**Product**
An XYZ ball screw gantry: a bench-top machine that moves a tool along three square axes.

**Who needs it, and why**
Builders of dispensing, testing and small assembly machines. They want a finished motion unit to bolt into their own enclosure and wire to their own cabinet.

**Targets**
- Travel at least 300 x 250 mm level and 90 mm upright
- Payload 5 kg at the tool face, tool included
- Speed 150 mm/s level and 80 mm/s upright, reached within 0.2 s
- Repeatability 0.1 mm
- Whole machine, through all its motion, within 750 x 650 x 400 mm high, without tool and mating plugs
- Flat work 15 mm high passes under the moving head
- At most 20 kg, so that one fitter can lift it in
- At a stop or power failure, a loaded tool sinks no faster than 5 mm/s

**Must fit**
- Tools with four M4 screws on a 30 mm square
- NEMA 23 motors, which buyers stock: M4 on a 47.14 mm square, 38.1 mm pilot, 8 mm shaft
- The buyer's cabinet: 36 V, 10 A, 3 A step drives, a pulse controller and a stop relay
- The buyer's own home and limit switches, fitted without drilling
- Leads that unplug at the rear

**Environment**
Clean, dry, indoors, 15 to 35 °C, bolted to a flat bench.

**Business**
- 200 a year
- Price to the machine builder: about 2,000 euros without controls
- We are an ordinary motion-equipment firm with milling, turning, grinding, welding and assembly. Suppliers nearby do castings, forgings, mouldings, profiles, sheet metal, gears, heat treatment and coating.

The designer's answer:

**What 5 kg at the tool face does**

The payload weighs 49 N. Its weight matters less than its overhang, because the tool face must stand clear of everything behind it. In this layout it is 121 mm ahead of the beam's ball rows, which gives 5.9 N·m. The same overhang tips the base carriages.

Getting up to speed is easy: 150 mm/s in 0.2 s is 0.75 m/s². So guides and squareness decide the structure, and the motors have margin.

**Layout: one module, used four times**

At 2,000 euros and 200 machines a year, I can't design three different axes. I draw one open ball screw module, on a beam 40 mm wide, and use it twice on the base, once across and once upright. The air is clean and dry, so it has no bellows. A fifth beam of the same section has a rail but no screw.

| Choice | Taken | Alternative | Why it loses |
|---|---|---|---|
| Base drive | a screw on each side, 414 mm apart | one screw, far side only guided | 0.01 mm of yaw over the 31 mm block body is 0.13 mm at the far side, more than the 0.1 mm allowed |
| Beam | two rails, 50 mm apart | one rail | 5.9 N·m loads two rails with a pair of 118 N; across one 24 mm rail it is 247 N |
| Beam height | 8 mm above the base carriages | 100 mm columns | 327 mm becomes 427 mm; the limit is 400 |
| Motors | in line with the screws | folded back by belts | in line fits the length, with fewer parts |
| Screw lead | 10 mm | 5 mm | 150 mm/s would need 1,800 rev/min instead of 900, where a stepper has less torque |
| Loaded tool at a stop | motor windings shorted, and a brake | motor windings shorted alone | the stop relay is already there and a brake adds cost, but the check below shows that it is needed |

The upper beam is undriven: its carriage follows the lower one through the head plate, which saves a screw and a motor.

**Thrust needed and given**

The motor is a 1.2 N·m stepper, 55 mm long, on a jaw coupling without reduction. Running at half its holding torque, it gives 0.9 x 2π x 0.6 / 0.010 = 340 N; the peak is 680 N.

- Base: 14.3 kg moved x 0.75 = 11 N, against two screws of 340 N.
- Cross: 8.3 kg x 0.75 = 6 N, against 340 N.
- Upright: 5.5 kg x (9.81 + 0.4) = 56 N, against 340 N.

Friction and the spinning parts come on top; the margin is for them. A full step is 10 / 200 = 0.05 mm.

**Holding the screw at one end only**

The support block takes all thrust in one double-row angular contact bearing, 12 x 21 x 7 mm, good for about 2 kN at rest. That is three times the peak. A ring nut clamps its outer ring and a locknut its inner ring.

The far bearing is pressed on the screw and slides in the end plate, with 0.8 mm free on either side. Over 20 K, the steel screw and aluminium beam differ by only 423 x 11.5e-6 x 20 = 0.1 mm.

The support block's foot points to the motor, under the coupling, so it takes no travel.

**Keeping it square with dowels**

Each rail is pushed against one milled flank of its seat. Dowels place the support blocks, the driven modules' end plates, the motor plates, brackets, tie plates and head plate. Inside a module, only the ball nut is set by hand: it has 0.3 mm of room in its bore and centres itself on the screw before its flange is tightened.

**Materials and processes at 200 a year**

The aluminium pieces weigh about 4.5 kg. In steel they would add some 8.5 kg and bring the machine to 24 kg, over the limit. The five beams use 2.1 m of profile a machine, about 420 m a year, which justifies one extrusion die. The plates need accurate bores and dowel holes whatever the blank, so they are milled from stock without casting tools.

| Pieces | Material | Process | What it asks of the shape |
|---|---|---|---|
| Five beams | 6063-T6 | extruded, sawn, milled, reamed | one section, slots along the full length |
| Nut and back strips | S235 | sawn, drilled, tapped | plain bar, one row of threads |
| End, motor, tie and head plates, feet | 6061-T6 | milled | flat stock, holes square to the faces |
| Support blocks, carriages, brackets | 6061-T6 | milled | open corners that a cutter can reach |
| Chain shelf, socket plates | DC01 | laser cut, bent, powder coated | 2 mm sheet, one bend |
| Chain deck | stainless 304 | laser cut | flat |
| Locknuts, ring nuts | 11SMnPb30 | turned | round, with peg holes or notches |

One carriage, 54 x 48 x 38 mm plus a 2 mm shoulder, serves all five places; on the upper beam its nut bore stays empty. Its top face has the buyer's M4 square, so tool, beam brackets and head plate all use the same holes.

Bought: rolled C7 screws of 16 mm with ends machined to order, 24 mm wide miniature rails with one block each, bearings, couplings, motors, a brake, drag chains, connectors and fasteners.

**Leads and switches**

The leads are 4.8 mm thick and, where they flex, need a bend radius of 5 x 4.8 = 24 mm; the chains give 28. With the brake's two cores added, the upright axis's lead may be at most 28 / 5 = 5.6 mm thick, which must still be checked. The upright axis's lead runs through both chains, the cross axis's through the base chain. All four end in panel connectors behind the base motors. Twenty-one spare M3 nuts lie in the side slots for the buyer's switches.

**Order of assembly, and service**

1. Slide strips and nuts into the beams, fit the feet, then the rails.
2. Fit the support block with its bearing, run in carriage and screw, and fit the locknut.
3. Fit the end plate, centre the nut, then fit coupling, motor plate and motor. On the upright screw, the brake goes on before the coupling.
4. Set the base modules parallel and bolt them to the bench. Add brackets, beam, head plate and upright module.
5. Fit chains, leads and connectors.

A motor comes off with four screws and one coupling clamp, but its lead and panel connector must come out with it.

**Check against the brief**

- Travel: met, 350.5 x 299.5 x 106.5 mm between hard stops, where 300 x 250 x 90 is asked.
- Payload: to be tested. With the head at one end, one base block carries about 7.5 N·m, to be compared with the supplier's rating. A tool that reaches far forward adds to this.
- Speed and time to reach it: enough thrust on paper; to be tested at 36 V.
- Repeatability: to be tested.
- Envelope: met, about 660 x 560 x 327 mm through all motion, within 750 x 650 x 400; the brake will add some height.
- Work height: met, 22 mm under the upright module for work of 15 mm. Taller work needs the gantry on risers.
- Mass: met, about 15 kg of 20, still without the brake.
- Loaded tool at a stop: missed. With the windings shorted, 0.07 N·m against 0.09 N·m per rad/s gives about 1 mm/s, which must still be tested. The tool sinks slowly and is not held. This needs back contacts on the buyer's stop relay, to short both windings. With its plug pulled, or its motor off, nothing brakes the screw and the tool drops. The upright screw must get a spring-applied brake between coupling and support block. Only 41.5 - 38 = 3.5 mm is free there, before the locknut, so screw and beam must grow upward with the brake; 400 - 327 = 73 mm of height is left for it. Its torque, its coil's voltage and what keeps its body from turning have yet to be worked out. It must be fed from the rail that the stop relay cuts, through the two free poles of the motor's own plug, and switched by the controller so that it lets go only while the drive holds the motor.
- Tool and motor faces: met for both faces (M4 on 30 and 47.14 mm squares, 38.1 mm pilot), to be checked for the shafts. The coupling begins 13 mm from the motor's face: the common 21 mm shaft reaches 21 - 13 = 8 mm into the hub, one shaft diameter, and a 25 mm shaft just clears the spider. Were the coupling 1.5 mm further away, the 21 mm shaft would reach only 6.5 mm. Both must still be checked against the suppliers' tolerances and the coupling's least grip; shafts under 21 mm grip less.
- Cabinet: met for the motors; whether the pulse controller has an output for the brake must still be checked. Motors take 2.8 A; copper loss and full running thrust on all axes need about 260 W of 360 W.
- Switches: met, by the spare nuts and the M3 flag holes in each carriage, but nuts can't be added with the plates on.
- Plugs: met. The base leads have four poles, the cross axis's five and the upright axis's six, so only the two base plugs can still be swapped. Homing would then run the wrong side and rack the beam, so one of them must get a pole count that no other plug has. With five on both the cross and the upright axis, the upright motor could be plugged into the cross axis's place, where nothing shorts it at a stop.
- Price: not costed, which must be done against the 2,000 euros before release. One profile, one carriage, rolled screws and an undriven upper beam serve it; the brake works against it.

Other trade-offs: the hard stops have no bumpers, the motors run without encoders, and the two base screws must home one by one to square the beam. No frame joins the two base modules, so the buyer must set them parallel on the bench.

Three of these stay open. A run into a stop at 150 mm/s may load the bearing beyond its 2 kN: the blow must be worked out, and bumpers added if it does. If one base motor stalls, nothing notices, and the other racks the beam with up to 680 N, 414 mm away; the blocks must be checked for that. And I must work out how parallel the base modules have to be, and draw a gauge or a cross-member if buyers can't hold it.

I haven't yet drawn the brake in the model that follows, and I won't release the machine without it.

design.py (build123d, millimetres) builds the pieces and their assembly, and ends with product, the parts list, where each made piece names the folder of its shop programs. Its other words: bodies: what moves as one, the first standing still; joins: how the copies of a body hold; joints: a tree, each at 0 in the pose drawn; stops: copies that meet at the end of a range; loops: pins that close a linkage; couples: gears, screws, belts and cables; cables: drawn only; order: each copy with the way it comes from, and how far; show: about six seconds of the product at work; stands: false if it is held, hung or bolted down; mounted: what a wall, door or bench holds; yearly: how many are made in a year; spec: the ratings, loads, sizes and flows of such a product; drives: what moves each axis; tools: tool points with their payload; unit: two parts of one bought reducer or screw. Part 1 of 2:

FILE: design.py
"""XYZ ball screw gantry: four open 40 mm ball screw modules and one guide beam."""
import cmath
import math
from collections import namedtuple

from build123d import *


# Screw holes, by thread size
PITCH = {3: 0.5, 4: 0.7, 5: 0.8}
TAP_DRILL = {3: 2.5, 4: 3.3, 5: 4.2}
CLEAR = {3: 3.4, 4: 4.5, 5: 5.5}
CBORE = {3: 6, 4: 7.5, 5: 10}
HEAD_D = {3: 5.5, 4: 7, 5: 8.5}
KEY_AF = {3: 2.5, 4: 3, 5: 4}
LEAD_IN = 0.5
POINT = 0.5 / math.tan(math.radians(59))  # length of a drill's point, per mm of diameter

# Dowel pins ISO 2338 m6, by diameter: each is pressed into one piece and slips into a reamed hole of the other
DOWEL_NAME = {2.5: "End dowel", 3: "Seat dowel", 6: "Carriage dowel"}
DOWEL_L, DOWEL_IN = {2.5: 8, 3: 12, 6: 12}, {2.5: 3, 3: 5, 6: 5}
DOWEL_PRESS, DOWEL_PLAY, DOWEL_ROOM = 0.015, 0.015, 0.8

# A module: x from the motor plate along the screw, z up from the underside of the extrusion
LONG_L, GUIDE_L, LIFT_L = 474, 464, 230
AXIS_H = 47.5
EXT_W, EXT_H, EXT_R = 40, 16, 0.5
SEAT_H, SEAT_RELIEF = 14.5, 0.2  # an MGW12 rail is pushed against the milled +y flank, from which all dowel holes are placed; the other flank is relieved
SLOT_MOUTH, SLOT_LIP = 4.5, 1.5
STRIP_SLOT_W, STRIP_SLOT_H, TIP_ROOM_W, TIP_ROOM_H = 8.4, 4.4, 5, 1
BACK_SLOT_Y, BACK_SLOT_W, BACK_SLOT_H = 13.5, 8.4, 3.7  # for tapped strips or M4 square nuts
SIDE_SLOT_Z, SIDE_MOUTH, SIDE_LIP, SIDE_SLOT_W, SIDE_SLOT_H = 11.3, 3.4, 1.2, 5.8, 3.4  # for M3 square nuts
VOID_W, VOID_H, VOID_Z = 11, 3.6, 3.8
PORT_Y, PORT_Z, PORT_TAP = 10, 9, 14
END_PIN_D, END_PIN_Y, END_PIN_Z, END_PIN_DEPTH = 2.5, 13.2, 12.6, 7  # dowels for motor plate and end plate
STRIP_W, STRIP_T, BACK_STRIP_T, STRIP_SHORT = 8, 4, 3, 0.5

# MGW12 rail and MGW12C block
RAIL_W, RAIL_H, RAIL_PITCH, RAIL_CBORE, RAIL_GRIP = 24, 8.5, 40, 8, 4
RAIL_SHORT = 0.5  # at each end, so that end plate and support block are never held off by the rail
RACE_Z, RACE_R, RACE_PLAY = 5.8, 1.2, 0.04
BASE_RAIL_END, MOTOR_RAIL_END, GUIDE_RAIL_END = 28, 10, 22  # last screw to the end plate
BLOCK_W, BLOCK_TOP, BLOCK_LIFT, BLOCK_BODY, BLOCK_CAP = 40, 14, 3.4, 31.3, 7.4
BLOCK_HOLES, BLOCK_TAP, CAP_SCREW_Y, CAP_SCREW_Z = (15, 28), 3.6, 15.7, 9.5
BLOCK_EDGE, BLOCK_RELIEF, WIPER_T = 4, 0.3, 1.4

# Plates
PLATE_T, END_H, END_R, END_GRIP = 10, 61, 3, 4.8
MOTOR_W, MOTOR_HOLES, PILOT_D, MOTOR_PLATE_R = 57, 47.14, 38.1, 1.5  # NEMA 23
SUPPORT_X, SUPPORT_FOOT_L, SUPPORT_FOOT_T, SUPPORT_WING_Z, SUPPORT_R = 54.5, 30.5, 10, 26.5, 2
SUPPORT_T, SUPPORT_FOOT_W = 11.5, RAIL_W - 0.2
SUPPORT_SCREWS, SUPPORT_GRIP, SUPPORT_PIN_Y, SUPPORT_PIN_IN = (-25.5, -16), 4.5, 8.5, 8

# Fixed end: a double-row angular contact bearing 3801 takes all thrust, 2 kN either way at rest. The ring nut clamps its outer ring and the locknut its inner.
# Floating end: a 608 is pressed on the screw and slides in the end plate's pocket.
SEAT_PLAY, JOURNAL_PLAY, JOURNAL_PRESS = 0.01, 0.005, 0.005  # both seats H7, fixed journal h5, far journal k5
FIXED_BORE, FIXED_D, FIXED_W, FIXED_RING, SUPPORT_THROUGH = 12, 21, 7, 14.8, 19
FAR_BORE, BEARING_D, FAR_W, FAR_RING, FAR_POCKET = 8, 22, 7, 12.5, 8.6
FAR_SUNK = (FAR_POCKET - FAR_W) / 2  # it floats in the middle of its pocket, so that the carriage stops on the plate and never on the outer ring
RING_LAND, SEAL_T, SEAL_SUNK = 1.3, 0.5, 0.3
RING_NUT_D, RING_NUT_BORE, RING_NUT_T, RING_NUT_PITCH = 22, 18.8, 3, 1
RING_NUT_TAP, NOTCH_W, NOTCH_DEPTH = RING_NUT_T + 1.5 * RING_NUT_PITCH, 2, 0.8  # notches for a peg socket
FIXED_SEAT, FAR_SEAT = FIXED_D + SEAT_PLAY, BEARING_D + SEAT_PLAY
FIXED_X = SUPPORT_X - RING_NUT_T - FIXED_W

# Carriage
CAR_L, CAR_W, CAR_H, CAR_GRIP = 54, 48, 38, 5
CAR_LIP = 2  # the shoulder that lies against the guide block's reference edge
CAR_Z = SEAT_H + BLOCK_TOP
CAR_TOP = CAR_Z + CAR_H
TOOL_HOLES, TOOL_TAP, TOOL_DRILL = 30, 7.5, 9
SIDE_HOLES, SIDE_TAP, SIDE_DRILL = (38, 20), 5.5, 7
FLAG_HOLES, FLAG_TAP, FLAG_DRILL = 10, 4.5, 5.5
NUT_BORE_L, SCREW_WAY = 40, 20
FLANGE_TAP, FLANGE_DRILL = 7.3, 8.6

# Ball screw 1610 with its flanged nut
SCREW_D, LEAD, GROOVE_R, GROOVE_DEPTH, COLLAR_L = 16, 10, 2, 1.4, 1
NUT_D, NUT_L, NUT_NOSE, FLANGE_D, FLANGE_T, FLANGE_PCD = 28, 37, 4, 48, 10, 38
NUT_BORE = NUT_D + 0.3  # the nut has room in the carriage to centre itself on its screw
FLANGE_FLATS = CAR_H - 1  # below the carriage's top, so that a beam bracket or a tool lies on the carriage alone
FLANGE_ANGLES = (-45, 0, 45, 135, 180, 225)
FLANGE_HOLES = [(FLANGE_PCD / 2 * math.cos(math.radians(a)), FLANGE_PCD / 2 * math.sin(math.radians(a))) for a in FLANGE_ANGLES]
SHAFT_D, SHAFT_PLAY = 8, 0.02
LOCKNUT_D, LOCKNUT_T, LOCKNUT_PITCH, LOCKNUT_FACE, LOCKNUT_STEP = 18.4, 3, 0.75, 14.4, 0.4  # sunk halfway into the support block, where no stock nut fits
LOCKNUT_PIN_D, LOCKNUT_PIN_DEPTH, LOCKNUT_PIN_R = 1.5, 1.3, 7.6  # for a peg socket

# Jaw coupling
HUB_X, HUB_D, HUB_L, HUB_EDGE, JAW_GAP, JAW_L, JAW_BORE = 3, 30, 12.5, 0.3, 10, 9.5, 13  # so close to the motor that a 21 mm shaft reaches 8 mm into its hub
COUPLING_L = 2 * HUB_L + JAW_GAP
LEG_W, SPIDER_T, SPIDER_CORE, SPIDER_HOLE, SPIDER_SQUEEZE = 3.6, 9.6, 12.4, 6, 0.2
SLIT_W, SLIT_PAST = 1.5, 6
CLAMP_X, CLAMP_Z, CLAMP_SEAT = 9.5, 6, 4

# Motor
MOTOR_FLANGE, FRONT_CAP_L, STACK_L, REAR_CAP_L = 5, 12, 31.5, 11.5
MOTOR_L = FRONT_CAP_L + STACK_L + REAR_CAP_L
MOTOR_NOTCH, PILOT_H, COVER_W, COVER_L, COVER_H = 18.5, 1.6, 19, 16, 8
MOTOR_SHAFT_L = 25
ROTOR_D, YOKE_D, POLE_W, MOTOR_TIES = 30, 47, 5, (46, 26)
MOTOR_BEARING_Z = (-8, -MOTOR_L + 2.5)

# Joining plates
FOOT_L, FOOT_W, JOIN_T, FOOT_R, FOOT_HOLES = 36, 66, 8, 3, (24, 53)
JOIN_GRIP, BENCH_CBORE, BENCH_GRIP, JOIN_R = 3.5, 9.5, 2.5, 1.5
BRACKET_W, BRACKET_FRONT, BRACKET_BACK, BRACKET_SCREW_Y = 42, 23, 22.5, 12
TIE_W, TIE_STEP, BEAM_STEP = 36, 140, 50
HEAD_PLATE_L, HEAD_SCREW_Z = 132, 58

# The machine, as it stands
SPAN = 414
FEET_X = (-404, -97)
BEAM_X, HEAD_Y, TOOL_Z = -273.5, 208, 119  # middles of the carriages
BEAM_BACK = BEAM_X - BRACKET_BACK
CROSS_Z = JOIN_T + CAR_TOP + JOIN_T + EXT_W / 2
GUIDE_Z = CROSS_Z + BEAM_STEP
BEAM_TOP = GUIDE_Z + EXT_W / 2
CROSS_Y = (SPAN - LONG_L) / 2
LIFT_BACK, LIFT_TOP = BEAM_BACK + CAR_TOP + JOIN_T, 262

# Drag chains and their brackets
LINK_P, LINK_H, LINK_W, CHEEK_T, LINK_PLAY, LINK_PIN, LINK_BEND = 19.5, 19, 26, 1.7, 0.2, 5, 41
LINK_BAR, LINK_IN = 1.8, LINK_W - 4 * CHEEK_T - 2 * LINK_PLAY
CHAIN_END_L, CHAIN_END_FLOOR, CHAIN_END_PROUD, CHAIN_END_HOLES, CHAIN_END_Y = 33, 2, 1, (17, 27), 8
OUTER_BAR, INNER_BAR, BAR_R, TAB_X, TAB_W, TAB_H, TAB_SEAM = (5.5, 14), (3.8, 15.7), 0.6, 11, 4, 2.6, 0.5
BRIDGE_X, BRIDGE_H, BRIDGE_T, BRIDGE_LEG, LANE_Y = 11, 3.2, 1.8, 0.9, 3.5  # the end links' two bridges, to which the leads are tied
STRAP_W, STRAP_T, STRAP_HEAD = 2.5, 1, 4  # cable tie
SHEET_T, SHEET_R, SHEET_CORNER = 2, 2, 2
CROSS_LINKS, CROSS_RESTING, CROSS_BEND = 28, 12, 39  # links, those that never lift, degrees a link in the loop
BASE_LINKS, BASE_RESTING, BASE_BEND = 34, 12, 30
CROSS_CHAIN_X, CROSS_CHAIN_PIN, HEAD_CHAIN_PIN = BEAM_BACK + SIDE_SLOT_Z - CHAIN_END_Y, 384, -13
BASE_CHAIN_Y, BASE_CHAIN_PIN, BEAM_CHAIN_PIN = 478, -69, -3
SHELF_Z, SHELF_L, SHELF_DROP, SHELF_SCREW = 265.5, 84, 49, 43
DECK_Y, DECK_L, DECK_WIDE, DECK_BACK, DECK_NECK, DECK_FRONT, DECK_SCREWS = 417.5, 76, 52, -4, 16, 32, (4.5, 12.5)
CABLE_D = 4.8

# The base's connectors, on a plate beside each x motor, and the clips that bring the y and z leads there
SOCKET_X, SOCKET_Y, SOCKET_ZS, SOCKET_EDGE = -76, 42.5, (6, 28, 50), 10
SOCKET_LEG_H, SOCKET_PANEL_L, SOCKET_SCREWS, SOCKET_TAP, SOCKET_DRILL = 17, 10, (4.5, 12.5), 6, 8
SOCKET_THREAD, SOCKET_HOLE, SOCKET_FLAT, SOCKET_D, SOCKET_BARREL, SOCKET_TAIL, SOCKET_NUT_T = 12, 12.2, 5.6, 15, 11, 24, 2.5  # GX12
CLIP_XS, CLIP_W, CLIP_T, CLIP_DROP = (170, 310), 9, 1, 12

UP = (Align.CENTER, Align.CENTER, Align.MIN)
DOWN = (Align.CENTER, Align.CENTER, Align.MAX)
FROM_X = (Align.MIN, Align.CENTER, Align.MIN)
ON_BASE = (Align.CENTER, Align.MIN)


def grid(a, b):
    return [(i * a / 2, j * b / 2) for i, j in ((-1, -1), (1, -1), (1, 1), (-1, 1))]


def beneath(points):
    """The same points, for a plane that is turned over."""
    return [(-x, y) for x, y in points]


def rail_holes(start, length, end):
    """Rail screws, counted back from the end plate."""
    return [length - end - k * RAIL_PITCH for k in range(int((length - end - start - RAIL_CBORE / 2) // RAIL_PITCH) + 1)]


def turned(points):
    """A solid turned about z from (radius, z) points."""
    with BuildPart() as p:
        with BuildSketch(Plane.XZ):
            Polygon(*points, align=None)
        revolve(axis=Axis.Z)
    return p.part


def tapped(size, tap, drill):
    """The room of a blind tapped hole, below z = 0."""
    core = TAP_DRILL[size]
    return turned([(0, 0), (0, -drill - POINT * core), (core / 2, -drill), (core / 2, -tap), (size / 2, -tap), (size / 2, 0)])


def bore(d, depth):
    """The room of a bore with its lead-in, below z = 0."""
    return turned([(0, 0), (0, -depth), (d / 2, -depth), (d / 2, -LEAD_IN), (d / 2 + LEAD_IN, 0)])


def stepped(d, depth, d2, depth2):
    """The room of a bore with its lead-in and a smaller bore behind it, below z = 0."""
    return turned([(0, 0), (0, -depth2), (d2 / 2, -depth2), (d2 / 2, -depth), (d / 2, -depth), (d / 2, -LEAD_IN), (d / 2 + LEAD_IN, 0)])


def dowel_seats(plane, points, d):
    """Blind holes, reamed tight, for the dowels that stand out of a plane."""
    with Locations(*[plane * Pos(*at) for at in points]):
        Cylinder((d - DOWEL_PRESS) / 2, DOWEL_IN[d] + DOWEL_ROOM, align=DOWN, mode=Mode.SUBTRACT)


def counterbores(plane, points, size, depth, d=None):
    with Locations(*[plane * Pos(*at) for at in points]):
        CounterBoreHole(CLEAR[size] / 2, (d or CBORE[size]) / 2, depth)


# ---------------------------------------------------------------- extrusions and nut strips
def profile(seat=SEAT_H):
    with BuildSketch() as s:
        Rectangle(EXT_W, EXT_H, align=ON_BASE)
        fillet(s.vertices(), EXT_R)
        with Locations((0, seat)):
            Rectangle(RAIL_W - 2 * (seat - SEAT_H), EXT_H, align=ON_BASE, mode=Mode.SUBTRACT)
        floor = SEAT_H - SLOT_LIP - STRIP_SLOT_H
        for y, z, w, h in [(0, floor, SLOT_MOUTH, EXT_H), (0, floor, STRIP_SLOT_W, STRIP_SLOT_H), (0, floor - TIP_ROOM_H, TIP_ROOM_W, TIP_ROOM_H)]:
            with Locations((y, z)):
                Rectangle(w, h, align=ON_BASE, mode=Mode.SUBTRACT)
        for side in (-1, 1):
            with Locations((side * BACK_SLOT_Y, 0)):
                Rectangle(SLOT_MOUTH, 2 * SLOT_LIP + 1, mode=Mode.SUBTRACT)
            with Locations((side * BACK_SLOT_Y, SLOT_LIP + BACK_SLOT_H / 2)):
                RectangleRounded(BACK_SLOT_W, BACK_SLOT_H, 0.4, mode=Mode.SUBTRACT)
            with Locations((side * EXT_W / 2, SIDE_SLOT_Z)):
                Rectangle(2 * SIDE_LIP + 1, SIDE_MOUTH, mode=Mode.SUBTRACT)
            with Locations((side * (EXT_W / 2 - SIDE_LIP - SIDE_SLOT_H / 2), SIDE_SLOT_Z)):
                RectangleRounded(SIDE_SLOT_H, SIDE_SLOT_W, 0.4, mode=Mode.SUBTRACT)
            with Locations((side * PORT_Y, PORT_Z)):
                Circle(TAP_DRILL[5] / 2, mode=Mode.SUBTRACT)
        with Locations((0, VOID_Z)):
            RectangleRounded(VOID_W, VOID_H, 1, mode=Mode.SUBTRACT)
    return s.sketch


BACK_Z = (CROSS_Z + GUIDE_Z) / 2
TIE_YS = [SPAN / 2 + k * TIE_STEP for k in (-1, 0, 1)]
SUPPORT_PINS = [(sum(SUPPORT_SCREWS) / 2, side * SUPPORT_PIN_Y) for side in (-1, 1)]
FOOT_PINS = [(SUPPORT_X + x, y) for x, y in SUPPORT_PINS]
END_PINS = [(-END_PIN_Y, END_PIN_Z), (END_PIN_Y, END_PIN_Z)]

# Along each extrusion: the dowels under the middle of its rail seat, and the screws in both of its back slots
CROSS_PINS = [CROSS_Y + LONG_L - y for y in TIE_YS]
GUIDE_PINS = [y - CROSS_Y for y in TIE_YS]
LIFT_PINS = [LIFT_TOP - BACK_Z + side * HEAD_SCREW_Z for side in (-1, 1)]
CROSS_BACK_HOLES = CROSS_PINS + [CROSS_Y + LONG_L - y + side * BRACKET_SCREW_Y for y in (0, SPAN) for side in (-1, 1)]
LIFT_BACK_HOLES = LIFT_PINS + [LIFT_TOP - SHELF_Z + SHELF_SCREW]


def extrusion(length, pins, driven=True):
    section = Plane.YZ * profile()
    with BuildPart() as p:
        extrude(section, length, dir=(1, 0, 0))
        with Locations((0, -RAIL_W / 2, SEAT_H)):
            Box(length, 2 * SEAT_RELIEF, EXT_H, align=FROM_X, mode=Mode.SUBTRACT)
        with Locations(*[Pos(x, side * PORT_Y, PORT_Z) * Rot(0, 90, 0) for x in (0, length) for side in (-1, 1)]):
            Cylinder(5 / 2, 2 * PORT_TAP, mode=Mode.SUBTRACT)
        with Locations(*[(x, 0) for x in pins]):
            Hole((3 + DOWEL_PLAY) / 2)
        if driven:
            with Locations(*[(x, y, PORT_Z) for x, y in FOOT_PINS]):
                Cylinder((3 + DOWEL_PLAY) / 2, EXT_H, align=UP, mode=Mode.SUBTRACT)
            with Locations(*[Pos(x, y, z) * Rot(0, 90, 0) for x in (0, length) for y, z in END_PINS]):
                Cylinder((END_PIN_D + DOWEL_PLAY) / 2, 2 * END_PIN_DEPTH, mode=Mode.SUBTRACT)
    return p.part


def make_long_extrusion():
    return extrusion(LONG_L, CROSS_PINS)


def make_guide_extrusion():
    return extrusion(GUIDE_L, GUIDE_PINS, driven=False)


def make_lift_extrusion():
    return extrusion(LIFT_L, LIFT_PINS)


SUPPORT_HOLES = [SUPPORT_X + x for x in SUPPORT_SCREWS]
BASE_HOLES = rail_holes(SUPPORT_X, LONG_L, BASE_RAIL_END)
CROSS_HOLES = rail_holes(SUPPORT_X, LONG_L, MOTOR_RAIL_END)
LIFT_HOLES = rail_holes(SUPPORT_X, LIFT_L, MOTOR_RAIL_END)
GUIDE_HOLES = [GUIDE_L - x for x in rail_holes(0, GUIDE_L, GUIDE_RAIL_END)]


def nut_strip(length, holes, thickness=STRIP_T):
    """As long as its slot, so that the plates at both ends keep its holes in place."""
    with BuildPart() as p:
        with Locations((STRIP_SHORT, 0)):
            Box(length - 2 * STRIP_SHORT, STRIP_W, thickness, align=FROM_X)
        with Locations(*[(x, 0) for x in holes]):
            Hole(4 / 2)
    return p.part


def make_base_nut_strip():
    return nut_strip(LONG_L, BASE_HOLES + SUPPORT_HOLES)


def make_cross_nut_strip():
    return nut_strip(LONG_L, CROSS_HOLES + SUPPORT_HOLES)


def make_lift_nut_strip():
    return nut_strip(LIFT_L, LIFT_HOLES + SUPPORT_HOLES)


def make_guide_nut_strip():
    return nut_strip(GUIDE_L, GUIDE_HOLES)


def make_cross_back_strip():
    return nut_strip(LONG_L, CROSS_BACK_HOLES, BACK_STRIP_T)


def make_guide_back_strip():
    return nut_strip(GUIDE_L, GUIDE_PINS, BACK_STRIP_T)


def make_lift_back_strip():
    return nut_strip(LIFT_L, LIFT_BACK_HOLES, BACK_STRIP_T)


# ---------------------------------------------------------------- milled pieces
PORTS = [(-PORT_Y, PORT_Z), (PORT_Y, PORT_Z)]
MOTOR_TAPS = [(x, AXIS_H + y) for x, y in grid(MOTOR_HOLES, MOTOR_HOLES)]
MOTOR_PLATE_H = AXIS_H + MOTOR_W / 2
UNDERSIDE = Rot(0, 180, 0)


def make_end_plate():
    """Lies with its bearing pocket up; y = 0 is the underside of the extrusion."""
    pocket = bore(FAR_SEAT, FAR_POCKET)
    with BuildPart() as p:
        with BuildSketch() as s:
            Rectangle(EXT_W, END_H, align=ON_BASE)
            fillet(s.vertices().group_by(Axis.Y)[-1], END_R)
        extrude(amount=-PLATE_T)
        with Locations((0, AXIS_H)):
            add(pocket, mode=Mode.SUBTRACT)
        counterbores(Pos(0, 0, -PLATE_T) * UNDERSIDE, PORTS, 5, PLATE_T - END_GRIP)
        dowel_seats(Pos(), END_PINS, END_PIN_D)
    return p.part


def make_motor_plate():
    """Lies with the motor's face up."""
    pilot, edge_hole = bore(PILOT_D, PLATE_T), tapped(3, SOCKET_TAP, SOCKET_DRILL)
    with BuildPart() as p:
        with BuildSketch() as s:
            Rectangle(MOTOR_W, MOTOR_PLATE_H, align=ON_BASE)
            fillet(s.vertices(), MOTOR_PLATE_R)
        extrude(amount=-PLATE_T)
        with Locations((0, AXIS_H)):
            add(pilot, mode=Mode.SUBTRACT)
        with Locations(*MOTOR_TAPS):
            Hole(4 / 2)
        counterbores(Pos(), PORTS, 5, PLATE_T - END_GRIP)
        dowel_seats(Pos(0, 0, -PLATE_T) * UNDERSIDE, END_PINS, END_PIN_D)
        with Locations(*[Pos(-MOTOR_W / 2, y, -PLATE_T / 2) * Rot(0, -90, 0) for y in SOCKET_SCREWS]):  # for a socket plate
            add(edge_hole, mode=Mode.SUBTRACT)
    return p.part


def make_support_block():
    """The ring nut's face is x = 0; the foot stands in the rail seat on two dowels and points to the motor."""
    with BuildPart() as p:
        with BuildSketch(Plane.YZ) as s:
            with Locations((0, SUPPORT_WING_Z)):
                Rectangle(EXT_W, END_H - SUPPORT_WING_Z, align=ON_BASE)
            fillet(s.vertices().group_by(Axis.Y)[-1], SUPPORT_R)
            with Locations((0, SEAT_H)):
                Rectangle(SUPPORT_FOOT_W, SUPPORT_WING_Z - SEAT_H, align=ON_BASE)
        extrude(amount=-SUPPORT_T)
        with Locations((-SUPPORT_FOOT_L, 0, SEAT_H)):
            Box(SUPPORT_FOOT_L, SUPPORT_FOOT_W, SUPPORT_FOOT_T, align=FROM_X)
        with Locations(Pos(0, 0, AXIS_H) * Rot(0, 90, 0)):
            CounterBoreHole(SUPPORT_THROUGH / 2, FIXED_SEAT / 2, RING_NUT_T + FIXED_W)
            Hole(RING_NUT_D / 2, RING_NUT_TAP)
        counterbores(Pos(0, 0, SEAT_H + SUPPORT_FOOT_T), [(x, 0) for x in SUPPORT_SCREWS], 4, SUPPORT_FOOT_T - SUPPORT_GRIP)
        with Locations(*SUPPORT_PINS):
            Hole((3 - DOWEL_PRESS) / 2)
    return p.part


FLAG_POINTS = [(-FLAG_HOLES / 2, 0), (FLAG_HOLES / 2, 0)]
CAR_PINS = grid(*BLOCK_HOLES)[::2]  # the counterbores of the block's screws are reamed, and two of them take the dowels of what the carriage bears


def make_carriage():
    """About the screw's axis x; the nut goes in from -x, the tool face is up."""
    nut_bore = stepped(NUT_BORE, NUT_BORE_L, SCREW_WAY, CAR_L)
    flange_hole, tool_hole = tapped(5, FLANGE_TAP, FLANGE_DRILL), tapped(4, TOOL_TAP, TOOL_DRILL)
    side_hole, flag_hole = tapped(4, SIDE_TAP, SIDE_DRILL), tapped(3, FLAG_TAP, FLAG_DRILL)
    with BuildPart() as p:
        Box(CAR_L, CAR_W, CAR_H)
        with Locations((0, (CAR_W + BLOCK_W) / 4, -CAR_H / 2)):
            Box(CAR_L, (CAR_W - BLOCK_W) / 2, CAR_LIP, align=DOWN)
        with Locations(Plane((-CAR_L / 2, 0, 0), (0, -1, 0), (-1, 0, 0))):
            add(nut_bore, mode=Mode.SUBTRACT)
            with Locations(*FLANGE_HOLES):
                add(flange_hole, mode=Mode.SUBTRACT)
        counterbores(Pos(0, 0, CAR_H / 2), grid(*BLOCK_HOLES), 3, CAR_H - CAR_GRIP, 6 + DOWEL_PLAY)  # MGW12C block
        with Locations((0, 0, CAR_H / 2)), GridLocations(TOOL_HOLES, TOOL_HOLES, 2, 2):
            add(tool_hole, mode=Mode.SUBTRACT)
        with Locations(*[Plane((0, side * CAR_W / 2, 0), (1, 0, 0), (0, side, 0)) for side in (-1, 1)]):
            with GridLocations(*SIDE_HOLES, 2, 2):
                add(side_hole, mode=Mode.SUBTRACT)
            with Locations(*FLAG_POINTS):
                add(flag_hole, mode=Mode.SUBTRACT)
    return p.part


FOOT_SCREWS = [(0, -BACK_SLOT_Y), (0, BACK_SLOT_Y)]


def make_foot():
    with BuildPart() as p:
        with BuildSketch():
            RectangleRounded(FOOT_L, FOOT_W, FOOT_R)
        extrude(amount=JOIN_T)
        counterbores(Pos(0, 0, JOIN_T), grid(*FOOT_HOLES), 5, JOIN_T - BENCH_GRIP, BENCH_CBORE)
        counterbores(UNDERSIDE, FOOT_SCREWS, 4, JOIN_T - JOIN_GRIP)
    return p.part


BRACKET_SCREWS = [(y, JOIN_T + EXT_W / 2 + z) for y, z in grid(2 * BRACKET_SCREW_Y, 2 * BACK_SLOT_Y)]


def make_beam_bracket():
    """Stands on the middle of a base carriage; the cross module lies in its corner."""
    back = -BRACKET_BACK - JOIN_T
    with BuildPart() as p:
        with BuildSketch(Plane.XZ):
            Polygon((back, 0), (BRACKET_FRONT, 0), (BRACKET_FRONT, JOIN_T), (-BRACKET_BACK, JOIN_T), (-BRACKET_BACK, JOIN_T + EXT_W), (back, JOIN_T + EXT_W), align=None)
        extrude(amount=BRACKET_W / 2, both=True)
        counterbores(Pos(0, 0, JOIN_T), grid(TOOL_HOLES, TOOL_HOLES), 4, JOIN_T - JOIN_GRIP)
        counterbores(Plane((back, 0, 0), (0, -1, 0), (-1, 0, 0)), BRACKET_SCREWS, 4, JOIN_T - JOIN_GRIP)
        dowel_seats(UNDERSIDE, beneath(CAR_PINS), 6)
    return p.part


TIE_L = BEAM_STEP + EXT_W
TIE_SCREWS = [(i * BEAM_STEP / 2 + j * BACK_SLOT_Y, 0) for i in (-1, 1) for j in (-1, 1)]
TIE_PINS = [(-BEAM_STEP / 2, 0), (BEAM_STEP / 2, 0)]


def make_tie_plate():
    """Its dowels keep the two rail seats of the beam parallel."""
    with BuildPart() as p:
        with BuildSketch():
            RectangleRounded(TIE_L, TIE_W, JOIN_R)
        extrude(amount=JOIN_T)
        counterbores(Pos(0, 0, JOIN_T), TIE_SCREWS, 4, JOIN_T - JOIN_GRIP)
        dowel_seats(UNDERSIDE, TIE_PINS, 3)
    return p.part


HEAD_FRONT_SCREWS = [(side * BEAM_STEP / 2 + x, y) for side in (-1, 1) for x, y in grid(TOOL_HOLES, TOOL_HOLES)]
HEAD_BACK_SCREWS = grid(2 * HEAD_SCREW_Z, 2 * BACK_SLOT_Y)
HEAD_CAR_PINS = [(-BEAM_STEP / 2 - y, x) for x, y in CAR_PINS]
HEAD_LIFT_PINS = [(-HEAD_SCREW_Z, 0), (HEAD_SCREW_Z, 0)]


def make_head_plate():
    """Dowelled to the driven carriage and to the lift, which it squares; the follower finds its own place under its screws."""
    with BuildPart() as p:
        with BuildSketch():
            RectangleRounded(HEAD_PLATE_L, EXT_W, JOIN_R)
        extrude(amount=JOIN_T)
        counterbores(Pos(0, 0, JOIN_T), HEAD_FRONT_SCREWS, 4, JOIN_T - JOIN_GRIP)
        counterbores(UNDERSIDE, HEAD_BACK_SCREWS, 4, JOIN_T - JOIN_GRIP)
        dowel_seats(UNDERSIDE, beneath(HEAD_CAR_PINS), 6)
        dowel_seats(Pos(0, 0, JOIN_T), HEAD_LIFT_PINS, 3)
    return p.part


# ---------------------------------------------------------------- chain brackets and socket plate
SHELF_TAPS = [(CROSS_CHAIN_X - LIFT_BACK + side * CHAIN_END_Y, HEAD_CHAIN_PIN + CHAIN_END_HOLES[0]) for side in (-1, 1)]
SHELF_HOLES = [(side * BACK_SLOT_Y, -SHELF_SCREW) for side in (-1, 1)]


def make_chain_shelf():
    """Its leg lies on the back of the lift at x = 0; its top face is z = 0."""
    with BuildPart() as p:
        with BuildSketch(Plane.XZ) as s:
            Polygon((-SHELF_L, 0), (-SHELF_L, -SHEET_T), (-SHEET_T, -SHEET_T), (-SHEET_T, -SHELF_DROP), (0, -SHELF_DROP), (0, 0), align=None)
            fillet(s.vertices().sort_by_distance((0, 0, 0))[1], SHEET_R)
            fillet(s.vertices().sort_by_distance((0, 0, 0))[0], SHEET_R + SHEET_T)
        extrude(amount=EXT_W / 2, both=True)
        fillet(p.edges().filter_by(Axis.Z).group_by(Axis.X)[0] + p.edges().filter_by(Axis.X).group_by(Axis.Z)[0], SHEET_CORNER)
        with Locations(*SHELF_TAPS):
            Hole(3 / 2)
        with Locations(Plane.YZ), Locations(*SHELF_HOLES):
            Hole(CLEAR[4] / 2)
    return p.part


DECK_OUTLINE = [(DECK_BACK, 0), (DECK_NECK, 0), (DECK_NECK, DECK_L - DECK_WIDE), (DECK_FRONT, DECK_L - DECK_WIDE), (DECK_FRONT, DECK_L), (DECK_BACK, DECK_L)]
DECK_HOLES = [(SIDE_SLOT_Z, y) for y in DECK_SCREWS]
DECK_TAPS = [(BEAM_CHAIN_PIN + CHAIN_END_HOLES[1], BASE_CHAIN_Y - DECK_Y + side * CHAIN_END_Y) for side in (-1, 1)]


def make_chain_deck():
    """Lies on the far end of the guide beam; x = 0 is the beam's back."""
    with BuildPart() as p:
        with BuildSketch() as s:
            Polygon(*DECK_OUTLINE, align=None)
            fillet(s.vertices(), SHEET_CORNER)
        extrude(amount=SHEET_T)
        with Locations(*DECK_HOLES):
            Hole(CLEAR[3] / 2)
        with Locations(*DECK_TAPS):
            Hole(3 / 2)
    return p.part


SOCKET_LOW, SOCKET_HIGH, SOCKET_OUT = SOCKET_ZS[0] - SOCKET_EDGE, SOCKET_ZS[-1] + SOCKET_EDGE, SOCKET_Y + SOCKET_EDGE


def socket_section(d):
    """Round with one flat, which keeps a connector from turning."""
    with BuildSketch() as s:
        Circle(d / 2)
        with Locations((SOCKET_FLAT + (d - SOCKET_THREAD) / 2, 0)):
            Rectangle(d, d, align=(Align.MIN, Align.CENTER), mode=Mode.SUBTRACT)
    return s.sketch


def make_socket_plate():
    """As it stands on a module: the leg lies on the motor plate's edge, and the panel faces the rear."""
    y, hole = MOTOR_W / 2, socket_section(SOCKET_HOLE)
    with BuildPart() as p:
        with BuildSketch(Plane.XY.offset(SOCKET_LOW)) as s:
            Polygon((SOCKET_X, y), (0, y), (0, y + SHEET_T), (SOCKET_X + SHEET_T, y + SHEET_T), (SOCKET_X + SHEET_T, SOCKET_OUT), (SOCKET_X, SOCKET_OUT), align=None)
            fillet(s.vertices().sort_by_distance((SOCKET_X, y, 0))[1], SHEET_R)
            fillet(s.vertices().sort_by_distance((SOCKET_X, y, 0))[0], SHEET_R + SHEET_T)
        extrude(amount=SOCKET_HIGH - SOCKET_LOW)
        with Locations((SOCKET_X + SOCKET_PANEL_L, y, SOCKET_LEG_H)):
            Box(-SOCKET_X, 4 * SHEET_T, SOCKET_HIGH, align=FROM_X, mode=Mode.SUBTRACT)
        fillet(p.edges().filter_by(Axis.X).group_by(Axis.Y)[-1] + p.edges().filter_by(Axis.Y).filter_by(lambda e: e.center().X > SOCKET_X + SHEET_T), SHEET_CORNER)
        with Locations(*[Pos(-PLATE_T / 2, y, z) * Rot(90, 0, 0) for z in SOCKET_SCREWS]):
            Hole(CLEAR[3] / 2)
        with BuildSketch(Plane.YZ.offset(SOCKET_X)), Locations(*[(SOCKET_Y, z) for z in SOCKET_ZS]):
            add(hole)
        extrude(amount=SHEET_T, mode=Mode.SUBTRACT)
    return p.part


# ---------------------------------------------------------------- the two nuts of the fixed bearing
def make_ring_nut():
    """M22 x 1; the face on z = 0 bears on the outer ring."""
    with BuildPart() as p:
        Cylinder(RING_NUT_D / 2, RING_NUT_T, align=UP)
        Hole(RING_NUT_BORE / 2)
        with Locations((0, 0, RING_NUT_T)), PolarLocations(0, 2, angular_range=180):
            Box(2 * RING_NUT_D, NOTCH_W, NOTCH_DEPTH, align=DOWN, mode=Mode.SUBTRACT)
    return p.part


LOCKNUT_PINS = [(LOCKNUT_PIN_R * i, LOCKNUT_PIN_R * j) for i, j in ((1, 0), (0, 1), (-1, 0), (0, -1))]


def make_locknut():
    """M12 x 0.75; the raised face on top touches only the bearing's inner ring."""
    r, shoulder = LOCKNUT_D / 2, LOCKNUT_T - LOCKNUT_STEP
    pin_hole = turned([(0, 0), (LOCKNUT_PIN_D / 2, 0), (LOCKNUT_PIN_D / 2, LOCKNUT_PIN_DEPTH), (0, LOCKNUT_PIN_DEPTH + POINT * LOCKNUT_PIN_D)])
    with BuildPart() as p:
        with BuildSketch(Plane.XZ):
            Polygon((FIXED_BORE / 2, 0), (r, 0), (r, shoulder), (LOCKNUT_FACE / 2, shoulder), (LOCKNUT_FACE / 2, LOCKNUT_T), (FIXED_BORE / 2, LOCKNUT_T), align=None)
        revolve(axis=Axis.Z)
        with Locations(*LOCKNUT_PINS):
            add(pin_hole, mode=Mode.SUBTRACT)
    return p.part


# ---------------------------------------------------------------- bought: jaw coupling
JAW_ANGLES = (60, 180, 300)


def legs(width):
    with BuildSketch() as s:
        with PolarLocations(0, 3, start_angle=30, angular_range=180):
            Rectangle(2 * HUB_D, width)
    return s.sketch


def make_coupling_hub():
    """Back face on z = 0, jaws up, slit toward +x."""
    gaps, r = legs(LEG_W), HUB_D / 2
    with BuildPart() as p:
        with BuildSketch(Plane.XZ):
            Polygon((SHAFT_D / 2 + LEAD_IN, 0), (r - HUB_EDGE, 0), (r, HUB_EDGE), (r, HUB_L), (SHAFT_D / 2, HUB_L), (SHAFT_D / 2, LEAD_IN), align=None)
        revolve(axis=Axis.Z)
        with BuildSketch(Plane.XY.offset(HUB_L)):
            with PolarLocations(0, 3, start_angle=JAW_ANGLES[0]):
                Polygon((0, 0), Vector(HUB_D, 0).rotate(Axis.Z, -30), Vector(HUB_D, 0).rotate(Axis.Z, 30), align=None)
            Circle(r, mode=Mode.INTERSECT)
            Circle(JAW_BORE / 2, mode=Mode.SUBTRACT)
            add(gaps, mode=Mode.SUBTRACT)
        extrude(amount=JAW_L)
        with Locations((-SLIT_PAST, 0)):
            Box(HUB_D, SLIT_W, HUB_L, align=FROM_X, mode=Mode.SUBTRACT)
        with Locations(Pos(CLAMP_X, 0, CLAMP_Z) * Rot(-90, 0, 0)):
            Cylinder(4 / 2, r, align=DOWN, mode=Mode.SUBTRACT)
            Cylinder(CLEAR[4] / 2, r, align=UP, mode=Mode.SUBTRACT)
            with Locations((0, 0, CLAMP_SEAT)):
                Cylinder(CBORE[4] / 2, r, align=UP, mode=Mode.SUBTRACT)
    return p.part


def make_spider():
    """Its six legs are a little wider than the gaps between the jaws, so that the coupling has no backlash."""
    star = legs(LEG_W + SPIDER_SQUEEZE)
    with BuildPart() as p:
        with BuildSketch():
            add(star)
            Circle(HUB_D / 2 - 0.2, mode=Mode.INTERSECT)
            Circle(SPIDER_CORE / 2)
            Circle(SPIDER_HOLE / 2, mode=Mode.SUBTRACT)
        extrude(amount=SPIDER_T / 2, both=True)
    return p.part


# ---------------------------------------------------------------- bought: ball screws, guides, bearings
SEAT_START, THREAD_START, THREAD_END = HUB_X + HUB_L + JAW_GAP + 0.5, FIXED_X - LOCKNUT_T - 0.5, FIXED_X + 1


def ball_track(turns):
    """Two right-handed ball grooves along z, so many half leads long."""
    centre = SCREW_D / 2 - GROOVE_DEPTH + GROOVE_R
    half = math.sqrt(GROOVE_R**2 - (GROOVE_R - GROOVE_DEPTH) ** 2)

    def flank(s, start):
        return Vector(centre - math.sqrt(GROOVE_R**2 - s * s), 0).rotate(Axis.Z, 360 * s / LEAD + 180 * start)

    with BuildSketch() as s:
        with BuildLine():
            for start in (0, 1):
                Spline(*[flank(half * math.sin(k * math.pi / 12), start) for k in range(-6, 7)])
                RadiusArc(flank(half, start), flank(-half, start + 1), -SCREW_D / 2)
        make_face()
    one = Solid.extrude_linear_with_rotation(s.face(), (0, 0, 0), (0, 0, LEAD / 2), 180)
    flanks = [Pos(0, 0, k * LEAD / 2) * Rot(0, 0, 180 * k) * f for k in range(turns) for f in one.faces().filter_by(GeomType.PLANE, reverse=True)]
    return Solid(Shell([s.face(), *flanks, Pos(0, 0, turns * LEAD / 2) * s.face()]))


def ball_screw(length):
    """Along z, measured from the motor plate."""
    shoulder, far_shoulder = FIXED_X + FIXED_W, length + FAR_SUNK
    turns = int((length - shoulder - COLLAR_L) // (LEAD / 2))
    collar = (length - shoulder - turns * LEAD / 2) / 2
    start, end, tip, seat = shoulder + collar, length - collar, far_shoulder + FAR_W - 0.3, (SHAFT_D - SHAFT_PLAY) / 2
    near, far, held, stub = LOCKNUT_FACE / 2, FAR_RING / 2 - 0.4, (FIXED_BORE - JOURNAL_PLAY) / 2, (FAR_BORE + JOURNAL_PRESS) / 2
    drive = turned([(0, SEAT_START), (seat - LEAD_IN, SEAT_START), (seat, SEAT_START + LEAD_IN), (seat, THREAD_START), (FIXED_BORE / 2 - LEAD_IN, THREAD_START), (FIXED_BORE / 2, THREAD_START + LEAD_IN),
                    (FIXED_BORE / 2, THREAD_END), (held, THREAD_END), (held, shoulder), (near, shoulder), (near, start), (0, start)])
    journal = turned([(0, end), (far, end), (far, far_shoulder), (stub, far_shoulder), (stub, tip - LEAD_IN), (stub - LEAD_IN, tip), (0, tip)])
    track = Pos(0, 0, start) * ball_track(turns)
    with BuildPart() as p:
        add([drive, track, journal], clean=False)
    return p.part


def make_long_ball_screw():
    return ball_screw(LONG_L)


def make_lift_ball_screw():
    return ball_screw(LIFT_L)


def make_ball_nut():
    """The flange bears on z = 0 and the body points to +z; the balls are left undrawn."""
    r = NUT_D / 2 - SHAFT_PLAY
    with BuildPart() as p:
        with BuildSketch():
            Circle(FLANGE_D / 2)
            Rectangle(FLANGE_D, FLANGE_FLATS, mode=Mode.INTERSECT)
            with Locations(*FLANGE_HOLES):
                Circle(CLEAR[5] / 2, mode=Mode.SUBTRACT)
        extrude(amount=-FLANGE_T)
        Cylinder(r, NUT_L, align=UP)
        chamfer(p.edges().group_by(Axis.Z)[-1], LEAD_IN)
        with Locations((0, 0, -FLANGE_T)):  # the nose that holds the wiper
            Cylinder(r, NUT_NOSE, align=DOWN)
        Hole(SCREW_D / 2 + 0.05)
        with Locations(Rot(0, 0, -22.5) * Pos(-FLANGE_D / 2, 0, -FLANGE_T / 2) * Rot(0, 90, 0)):  # grease port
            Cylinder(2.5, 8, mode=Mode.SUBTRACT)
    return p.part


def rail(start, length, holes):
    with BuildPart() as p:
        with BuildSketch(Plane.YZ.offset(start + RAIL_SHORT)) as s:
            Rectangle(RAIL_W, RAIL_H, align=ON_BASE)
            chamfer(s.vertices(), 0.4)
            with Locations((-RAIL_W / 2, RACE_Z), (RAIL_W / 2, RACE_Z)):
                Circle(RACE_R, mode=Mode.SUBTRACT)
        extrude(amount=length - start - 2 * RAIL_SHORT)
        counterbores(Pos(0, 0, RAIL_H), [(x, 0) for x in holes], 4, RAIL_H - RAIL_GRIP, RAIL_CBORE)
    return p.part


def make_base_rail():
    return rail(SUPPORT_X, LONG_L, BASE_HOLES)


def make_cross_rail():
    return rail(SUPPORT_X, LONG_L, CROSS_HOLES)


def make_lift_rail():
    return rail(SUPPORT_X, LIFT_L, LIFT_HOLES)


def make_guide_rail():
    return rail(0, GUIDE_L, GUIDE_HOLES)


def saddle(width, top):
    with BuildSketch(Plane.YZ) as s:
        with Locations((0, BLOCK_LIFT)):
            Rectangle(width, top - BLOCK_LIFT, align=ON_BASE)
        chamfer(s.vertices(), 0.6)
        Rectangle(RAIL_W + 0.6, RAIL_H + 0.3, align=ON_BASE, mode=Mode.SUBTRACT)
    return s.sketch


CAP_SCREWS = [(-CAP_SCREW_Y, CAP_SCREW_Z), (CAP_SCREW_Y, CAP_SCREW_Z)]


def make_guide_block():
    """The steel body with its two ball rows, return bores and the screws of its end caps; z = 0 is the rail's underside."""
    section, reach = saddle(BLOCK_W, BLOCK_TOP), BLOCK_BODY / 2 + BLOCK_CAP
    with BuildPart() as p:
        extrude(section, BLOCK_BODY / 2, both=True)
        with Locations((0, 0, BLOCK_TOP - BLOCK_EDGE)), GridLocations(0, BLOCK_W, 1, 2):  # relieved below the ground reference edges
            Box(BLOCK_BODY, 2 * BLOCK_RELIEF, BLOCK_TOP, align=DOWN, mode=Mode.SUBTRACT)
        with Locations(Plane.YZ):
            with Locations((-RAIL_W / 2, RACE_Z), (RAIL_W / 2, RACE_Z)):
                Cylinder(RACE_R - RACE_PLAY, BLOCK_BODY)
            with Locations((-RAIL_W / 2 - 5, RACE_Z), (RAIL_W / 2 + 5, RACE_Z)):
                Cylinder(RACE_R + 0.1, BLOCK_BODY, mode=Mode.SUBTRACT)
            with Locations(*CAP_SCREWS):
                Cylinder(1, 2 * reach)
                with Locations((0, 0, -reach + 0.4), (0, 0, reach - 0.4)):
                    Cylinder(2, 1.2)
                with Locations((0, 0, -reach), (0, 0, reach)):
                    Box(2, 0.6, 1.4, mode=Mode.SUBTRACT)
                    Box(0.6, 2, 1.4, mode=Mode.SUBTRACT)
        with Locations((0, 0, BLOCK_TOP)), GridLocations(*BLOCK_HOLES, 2, 2):
            Hole(3 / 2, BLOCK_TAP)
    return p.part


def make_block_cap():
    section = saddle(BLOCK_W - 0.4, BLOCK_TOP - 0.3)
    with BuildPart() as p:
        extrude(section, BLOCK_CAP, dir=(1, 0, 0))
        with Locations(Plane.YZ.offset(BLOCK_CAP)), Locations(*CAP_SCREWS):
            CounterBoreHole(1, 2.1, 1)
        with Locations(Plane.YZ.offset(BLOCK_CAP)), Locations((0, (RAIL_H + BLOCK_TOP) / 2)):  # oil hole
            Hole(0.6, 3)
        with Locations((BLOCK_CAP - WIPER_T, 0, 0)), GridLocations(0, BLOCK_W, 1, 2):  # seam of the wiper
            Box(0.3, 1, BLOCK_TOP, align=UP, mode=Mode.SUBTRACT)
    return p.part


def ring(bore, d, width, edge=0.0):
    with BuildPart() as p:
        Cylinder(d / 2, width, align=UP)
        if edge:
            chamfer(p.edges().filter_by(GeomType.CIRCLE), edge)
        Hole(bore / 2)
    return p.part


def outer_ring(inner, d, width):
    """With the recesses in which its seals lie."""
    plain = ring(inner + 0.1, d, width, 0.3)
    with BuildPart() as p:
        add(plain)
        with Locations((0, 0, 0), (0, 0, width)):
            Cylinder(d / 2 - RING_LAND, 2 * (SEAL_SUNK + SEAL_T), mode=Mode.SUBTRACT)
    return p.part


def make_fixed_outer_ring():
    return outer_ring(FIXED_RING, FIXED_D, FIXED_W)


def make_fixed_seal():
    return ring(FIXED_RING + 0.1, FIXED_D - 2 * RING_LAND, SEAL_T)


def make_fixed_inner_ring():
    return ring(FIXED_BORE, FIXED_RING, FIXED_W)


def make_far_outer_ring():
    return outer_ring(FAR_RING, BEARING_D, FAR_W)


def make_far_seal():
    return ring(FAR_RING + 0.1, BEARING_D - 2 * RING_LAND, SEAL_T)


def make_far_inner_ring():
    return ring(FAR_BORE, FAR_RING, FAR_W)


# ---------------------------------------------------------------- bought: the stepper; front face z = 0, shaft up, lead on +x
STACK_TOP, STACK_END = -FRONT_CAP_L, -FRONT_CAP_L - STACK_L
LEAD_X, LEAD_Z = MOTOR_W / 2 + COVER_H / 2, -MOTOR_L + COVER_L
COVER_SCREW = (COVER_H / 2 - 0.2, COVER_L / 2)


def motor_outline():
    with BuildSketch() as s:
        Rectangle(MOTOR_W, MOTOR_W)
        with GridLocations(2 * MOTOR_NOTCH + MOTOR_W, 2 * MOTOR_NOTCH + MOTOR_W, 2, 2):
            RectangleRounded(MOTOR_W, MOTOR_W, 5, mode=Mode.SUBTRACT)
        fillet([v for v in s.vertices() if max(abs(v.X), abs(v.Y)) > MOTOR_W / 2 - 0.1], 1.5)
    return s.sketch

def make_motor_front_cap():
    outline = motor_outline()
    with BuildPart() as p:
        with BuildSketch():
            RectangleRounded(MOTOR_W, MOTOR_W, 2)
            with GridLocations(MOTOR_HOLES, MOTOR_HOLES, 2, 2):
                Circle(2.5, mode=Mode.SUBTRACT)
        extrude(amount=-MOTOR_FLANGE)
        extrude(outline, -FRONT_CAP_L)
        Cylinder(PILOT_D / 2 - SHAFT_PLAY, PILOT_H, align=UP)
        with GridLocations(31, MOTOR_W, 2, 2):  # pry notches
            Box(7, 5, 3, align=DOWN, mode=Mode.SUBTRACT)
        with Locations((0, 0, STACK_TOP)):
            Cylinder(YOKE_D / 2, 4, align=UP, mode=Mode.SUBTRACT)
            Cylinder(BEARING_D / 2, MOTOR_BEARING_Z[0] + FAR_W - STACK_TOP, align=UP, mode=Mode.SUBTRACT)
            with Locations(*grid(*MOTOR_TIES)):
                Cylinder(1.5, 6, align=UP, mode=Mode.SUBTRACT)
        Hole(SHAFT_D / 2 + 0.5)
    return p.part


def make_motor_stator():
    outline = motor_outline()
    with BuildPart() as p:
        with BuildSketch():
            add(outline)
            Circle(YOKE_D / 2, mode=Mode.SUBTRACT)
            with PolarLocations(0, 4, angular_range=180):  # eight poles
                Rectangle(YOKE_D + 1, POLE_W)
            Circle(ROTOR_D / 2 + 0.1, mode=Mode.SUBTRACT)
            with Locations(*grid(*MOTOR_TIES)):
                Circle(1.6, mode=Mode.SUBTRACT)
        extrude(amount=-STACK_L)
    return p.part


def make_motor_winding():
    with BuildPart() as p:
        with Locations((0, 0, 3.5)):
            Cylinder(YOKE_D / 2 - 0.5, STACK_L + 7, align=DOWN)
        Hole(ROTOR_D / 2 + 2)
        with PolarLocations(0, 4, angular_range=180):
            Box(YOKE_D, POLE_W, STACK_L, align=DOWN, mode=Mode.SUBTRACT)
    return p.part


def make_motor_rear_cap():
    outline = motor_outline()
    with BuildPart() as p:
        extrude(outline, REAR_CAP_L)
        chamfer(p.faces().sort_by(Axis.Z)[0].edges(), 0.5)
        with Locations((0, 0, REAR_CAP_L)):
            Hole(YOKE_D / 2, 4)
            Hole(BEARING_D / 2, REAR_CAP_L - 2)
        Hole(SHAFT_D / 2 + 1)
        counterbores(UNDERSIDE, grid(*MOTOR_TIES), 3, 3.2)
    return p.part


def make_motor_lead_cover():
    with BuildPart() as p:
        with BuildSketch() as s:
            Rectangle(COVER_H, COVER_W, align=(Align.MIN, Align.CENTER))
            chamfer(s.vertices().group_by(Axis.X)[-1], 1.5)
        extrude(amount=COVER_L)
        with Locations((COVER_H / 2, 0, COVER_L)):
            Hole(CABLE_D / 2 + 0.1, COVER_L - 3)
        with Locations(Plane.XZ), Locations(COVER_SCREW):  # its clamp screw
            Hole(2.5 / 2)
    return p.part


def make_motor_cover_screw():
    return socket_screw(2.5, (COVER_W - CABLE_D) / 2, [(2.2, 0), (2.2, 0.4), (1.2, 1.2)], 1.5, 0.9)


def make_motor_rotor():
    r, front, rear = (SHAFT_D - SHAFT_PLAY) / 2, MOTOR_BEARING_Z[0], MOTOR_BEARING_Z[1] + FAR_W
    middle, cup = (STACK_TOP + STACK_END) / 2, ROTOR_D / 2
    with BuildPart() as p:
        with BuildSketch(Plane.XZ):
            Polygon((0, -MOTOR_L + 1), (r, -MOTOR_L + 1), (r, rear), (5.5, rear), (5.5, STACK_END), (cup, STACK_END), (cup, middle - 1), (cup - 1.5, middle - 1), (cup - 1.5, middle + 1), (cup, middle + 1),
                    (cup, STACK_TOP), (5.5, STACK_TOP), (5.5, front), (r, front), (r, MOTOR_SHAFT_L - LEAD_IN), (r - LEAD_IN, MOTOR_SHAFT_L), (0, MOTOR_SHAFT_L), align=None)
        revolve(axis=Axis.Z)
        with Locations((r - 0.5, 0, MOTOR_SHAFT_L - 15)):
            Box(1, SHAFT_D, 15, align=FROM_X, mode=Mode.SUBTRACT)
    return p.part


def make_motor_bearing():
    return ring(SHAFT_D + 0.04, BEARING_D, FAR_W, 0.3)


def make_motor_wave_washer():
    return ring(17, BEARING_D - 0.4, 0.5)


def make_motor_tie_screw():
    return cap_screw(3, 45)


# ---------------------------------------------------------------- bought: drag chain; along x from its pin, it bends toward +z
LINK_R = LINK_H / 2
OUTER_Y, STOP_X = LINK_W / 2 - CHEEK_T, 4.5


def chain_piece(outline, pin, eye, bars):
    """Two stepped cheeks: inner halves with pins at x = pin, outer halves with eyes at x = eye, and the bars between them."""
    room = LINK_R + LINK_PLAY
    horn = Vector(room, 0).rotate(Axis.Z, 100 - LINK_BEND)
    with BuildSketch(Plane.XZ) as side:
        Polygon(*outline, align=None)
        if pin is not None:
            Circle(LINK_R)
        if eye is not None:
            with Locations((eye, 0)):
                Circle(LINK_R)
                Rectangle(STOP_X, LINK_R, align=(Align.MIN, Align.MAX))
    with BuildPart() as p:
        extrude(side.sketch, LINK_W / 2, both=True)
        Box(4 * CHAIN_END_L, LINK_IN, 2 * LINK_H, mode=Mode.SUBTRACT)
        if eye is not None:
            with BuildSketch(Plane.XZ), Locations((eye, 0)):
                Circle(room)
                Rectangle(2 * STOP_X + 1, LINK_H + 1)
            extrude(amount=OUTER_Y, both=True, mode=Mode.SUBTRACT)
            with Locations(Plane.XZ * Pos(eye, 0)):
                Hole(LINK_PIN / 2 + 0.1)
        if pin is not None:
            with BuildSketch(Plane.XZ.offset(OUTER_Y - LINK_PLAY), Plane.XZ.offset(-LINK_W / 2 - 1)):
                Circle(room)
                Polygon((0, 0), horn * 2, (0, LINK_H), align=None)  # the two end faces that limit the bend
                Rectangle(2 * STOP_X + 0.2, LINK_H, align=(Align.CENTER, Align.MAX))
                Circle(LINK_PIN / 2, mode=Mode.SUBTRACT)
            extrude(amount=CHEEK_T + LINK_PLAY + 1, mode=Mode.SUBTRACT)
        with BuildSketch(Plane.XZ):
            for x0, x1, z, t in bars:
                with Locations((x0, z)):
                    RectangleRounded(x1 - x0, t, BAR_R, align=(Align.MIN, Align.MIN))
        extrude(amount=LINK_IN / 2, both=True)
    return p.part


def make_chain_link():
    """Both bars have round edges; the outer one snaps over the cheeks by a tab at each end."""
    body = [(0, -LINK_R), (LINK_P, -LINK_R), (LINK_P, LINK_R), (0, LINK_R)]
    link = chain_piece(body, 0, LINK_P, [(*INNER_BAR, LINK_R - LINK_BAR, LINK_BAR), (*OUTER_BAR, -LINK_R, LINK_BAR)])
    with BuildPart() as p:
        add(link)
        with BuildSketch(Plane.XZ.offset(LINK_W / 2 - TAB_SEAM), Plane.XZ.offset(-LINK_W / 2)), Locations((TAB_X, -LINK_R)):
            Rectangle(TAB_W + 2 * TAB_SEAM, TAB_H + 2 * TAB_SEAM, align=ON_BASE)
            Rectangle(TAB_W, TAB_H, align=ON_BASE, mode=Mode.SUBTRACT)
        extrude(amount=TAB_SEAM, mode=Mode.SUBTRACT)
    return p.part


FIXED_FLOOR = Pos(0, 0, CHAIN_END_FLOOR - LINK_R) * Rot(0, 0, 180)
MOVING_FLOOR = Pos(0, 0, LINK_R + CHAIN_END_PROUD - CHAIN_END_FLOOR) * Rot(180, 0, 0)


def chain_end(piece, floor):
    """Gives an end link its screw holes and tie bridges; floor has x away from the pin and z into the link"""
    tunnel = STRAP_W + 0.3
    with BuildPart() as p:
        add(piece)
        with Locations(floor):
            with Locations((CHAIN_END_HOLES[0] - CBORE[3] / 2 - 0.5, 0)):
                Box(CHAIN_END_L, 2 * OUTER_Y, LINK_H, align=FROM_X, mode=Mode.SUBTRACT)
            with Locations(*[(x, side * CHAIN_END_Y) for x in CHAIN_END_HOLES for side in (-1, 1)]):
                Hole(CLEAR[3] / 2)
            with Locations((BRIDGE_X, -LANE_Y), (BRIDGE_X, LANE_Y)):
                Box(tunnel + 2 * BRIDGE_LEG, CABLE_D, BRIDGE_H, align=UP)
                Box(tunnel, CABLE_D, BRIDGE_H - BRIDGE_T, align=UP, mode=Mode.SUBTRACT)
    return p.part


def make_chain_fixed_end():
    body = [(-CHAIN_END_L, -LINK_R), (0, -LINK_R), (0, LINK_R), (-LINK_R + 2, LINK_R), (-CHAIN_END_L + 1, 1), (-CHAIN_END_L, -1)]
    return chain_end(chain_piece(body, None, 0, [(-CHAIN_END_L, -5.5, -LINK_R, CHAIN_END_FLOOR)]), FIXED_FLOOR)


def make_chain_moving_end():
    sole = LINK_R + CHAIN_END_PROUD
    body = [(0, -LINK_R), (LINK_R - 2, -LINK_R), (CHAIN_END_L - 1, -1), (CHAIN_END_L, 1), (CHAIN_END_L, sole), (LINK_R, sole), (LINK_R, LINK_R), (0, LINK_R)]
    return chain_end(chain_piece(body, 0, None, [(4, CHAIN_END_L, sole - CHAIN_END_FLOOR, CHAIN_END_FLOOR)]), MOVING_FLOOR)


# ---------------------------------------------------------------- bought: what holds and ends the leads
def make_cable_tie():
    """Drawn tight round a bridge and the lead on it, whose axis is x."""
    r = CABLE_D / 2
    with BuildPart() as p:
        with BuildSketch(Plane.YZ):
            for grow, mode in ((STRAP_T, Mode.ADD), (0, Mode.SUBTRACT)):
                Circle(r + grow, mode=mode)
                Rectangle(2 * (r + grow), r + BRIDGE_T + grow, align=(Align.CENTER, Align.MAX), mode=mode)
        extrude(amount=STRAP_W / 2, both=True)
        with Locations((0, 0, r + STRAP_T / 2)):
            Box(STRAP_HEAD, STRAP_HEAD, STRAP_HEAD - STRAP_T, align=UP)
    return p.part


def make_cable_clip():
    """A P-clip for two leads along x; its doubled tab lies on z = 0, with the screw at the origin."""
    with BuildPart() as p:
        with BuildSketch(Plane.YZ):
            with Locations((CLIP_W / 2, 0)):
                Rectangle(CLIP_DROP + CLIP_W / 2, 2 * CLIP_T, align=(Align.MAX, Align.MIN))
            with Locations((-CLIP_DROP, CABLE_D + CLIP_T)):
                Circle(CABLE_D + CLIP_T)
                Circle(CABLE_D, mode=Mode.SUBTRACT)
        extrude(amount=CLIP_W / 2, both=True)
        Hole(CLEAR[3] / 2)
    return p.part
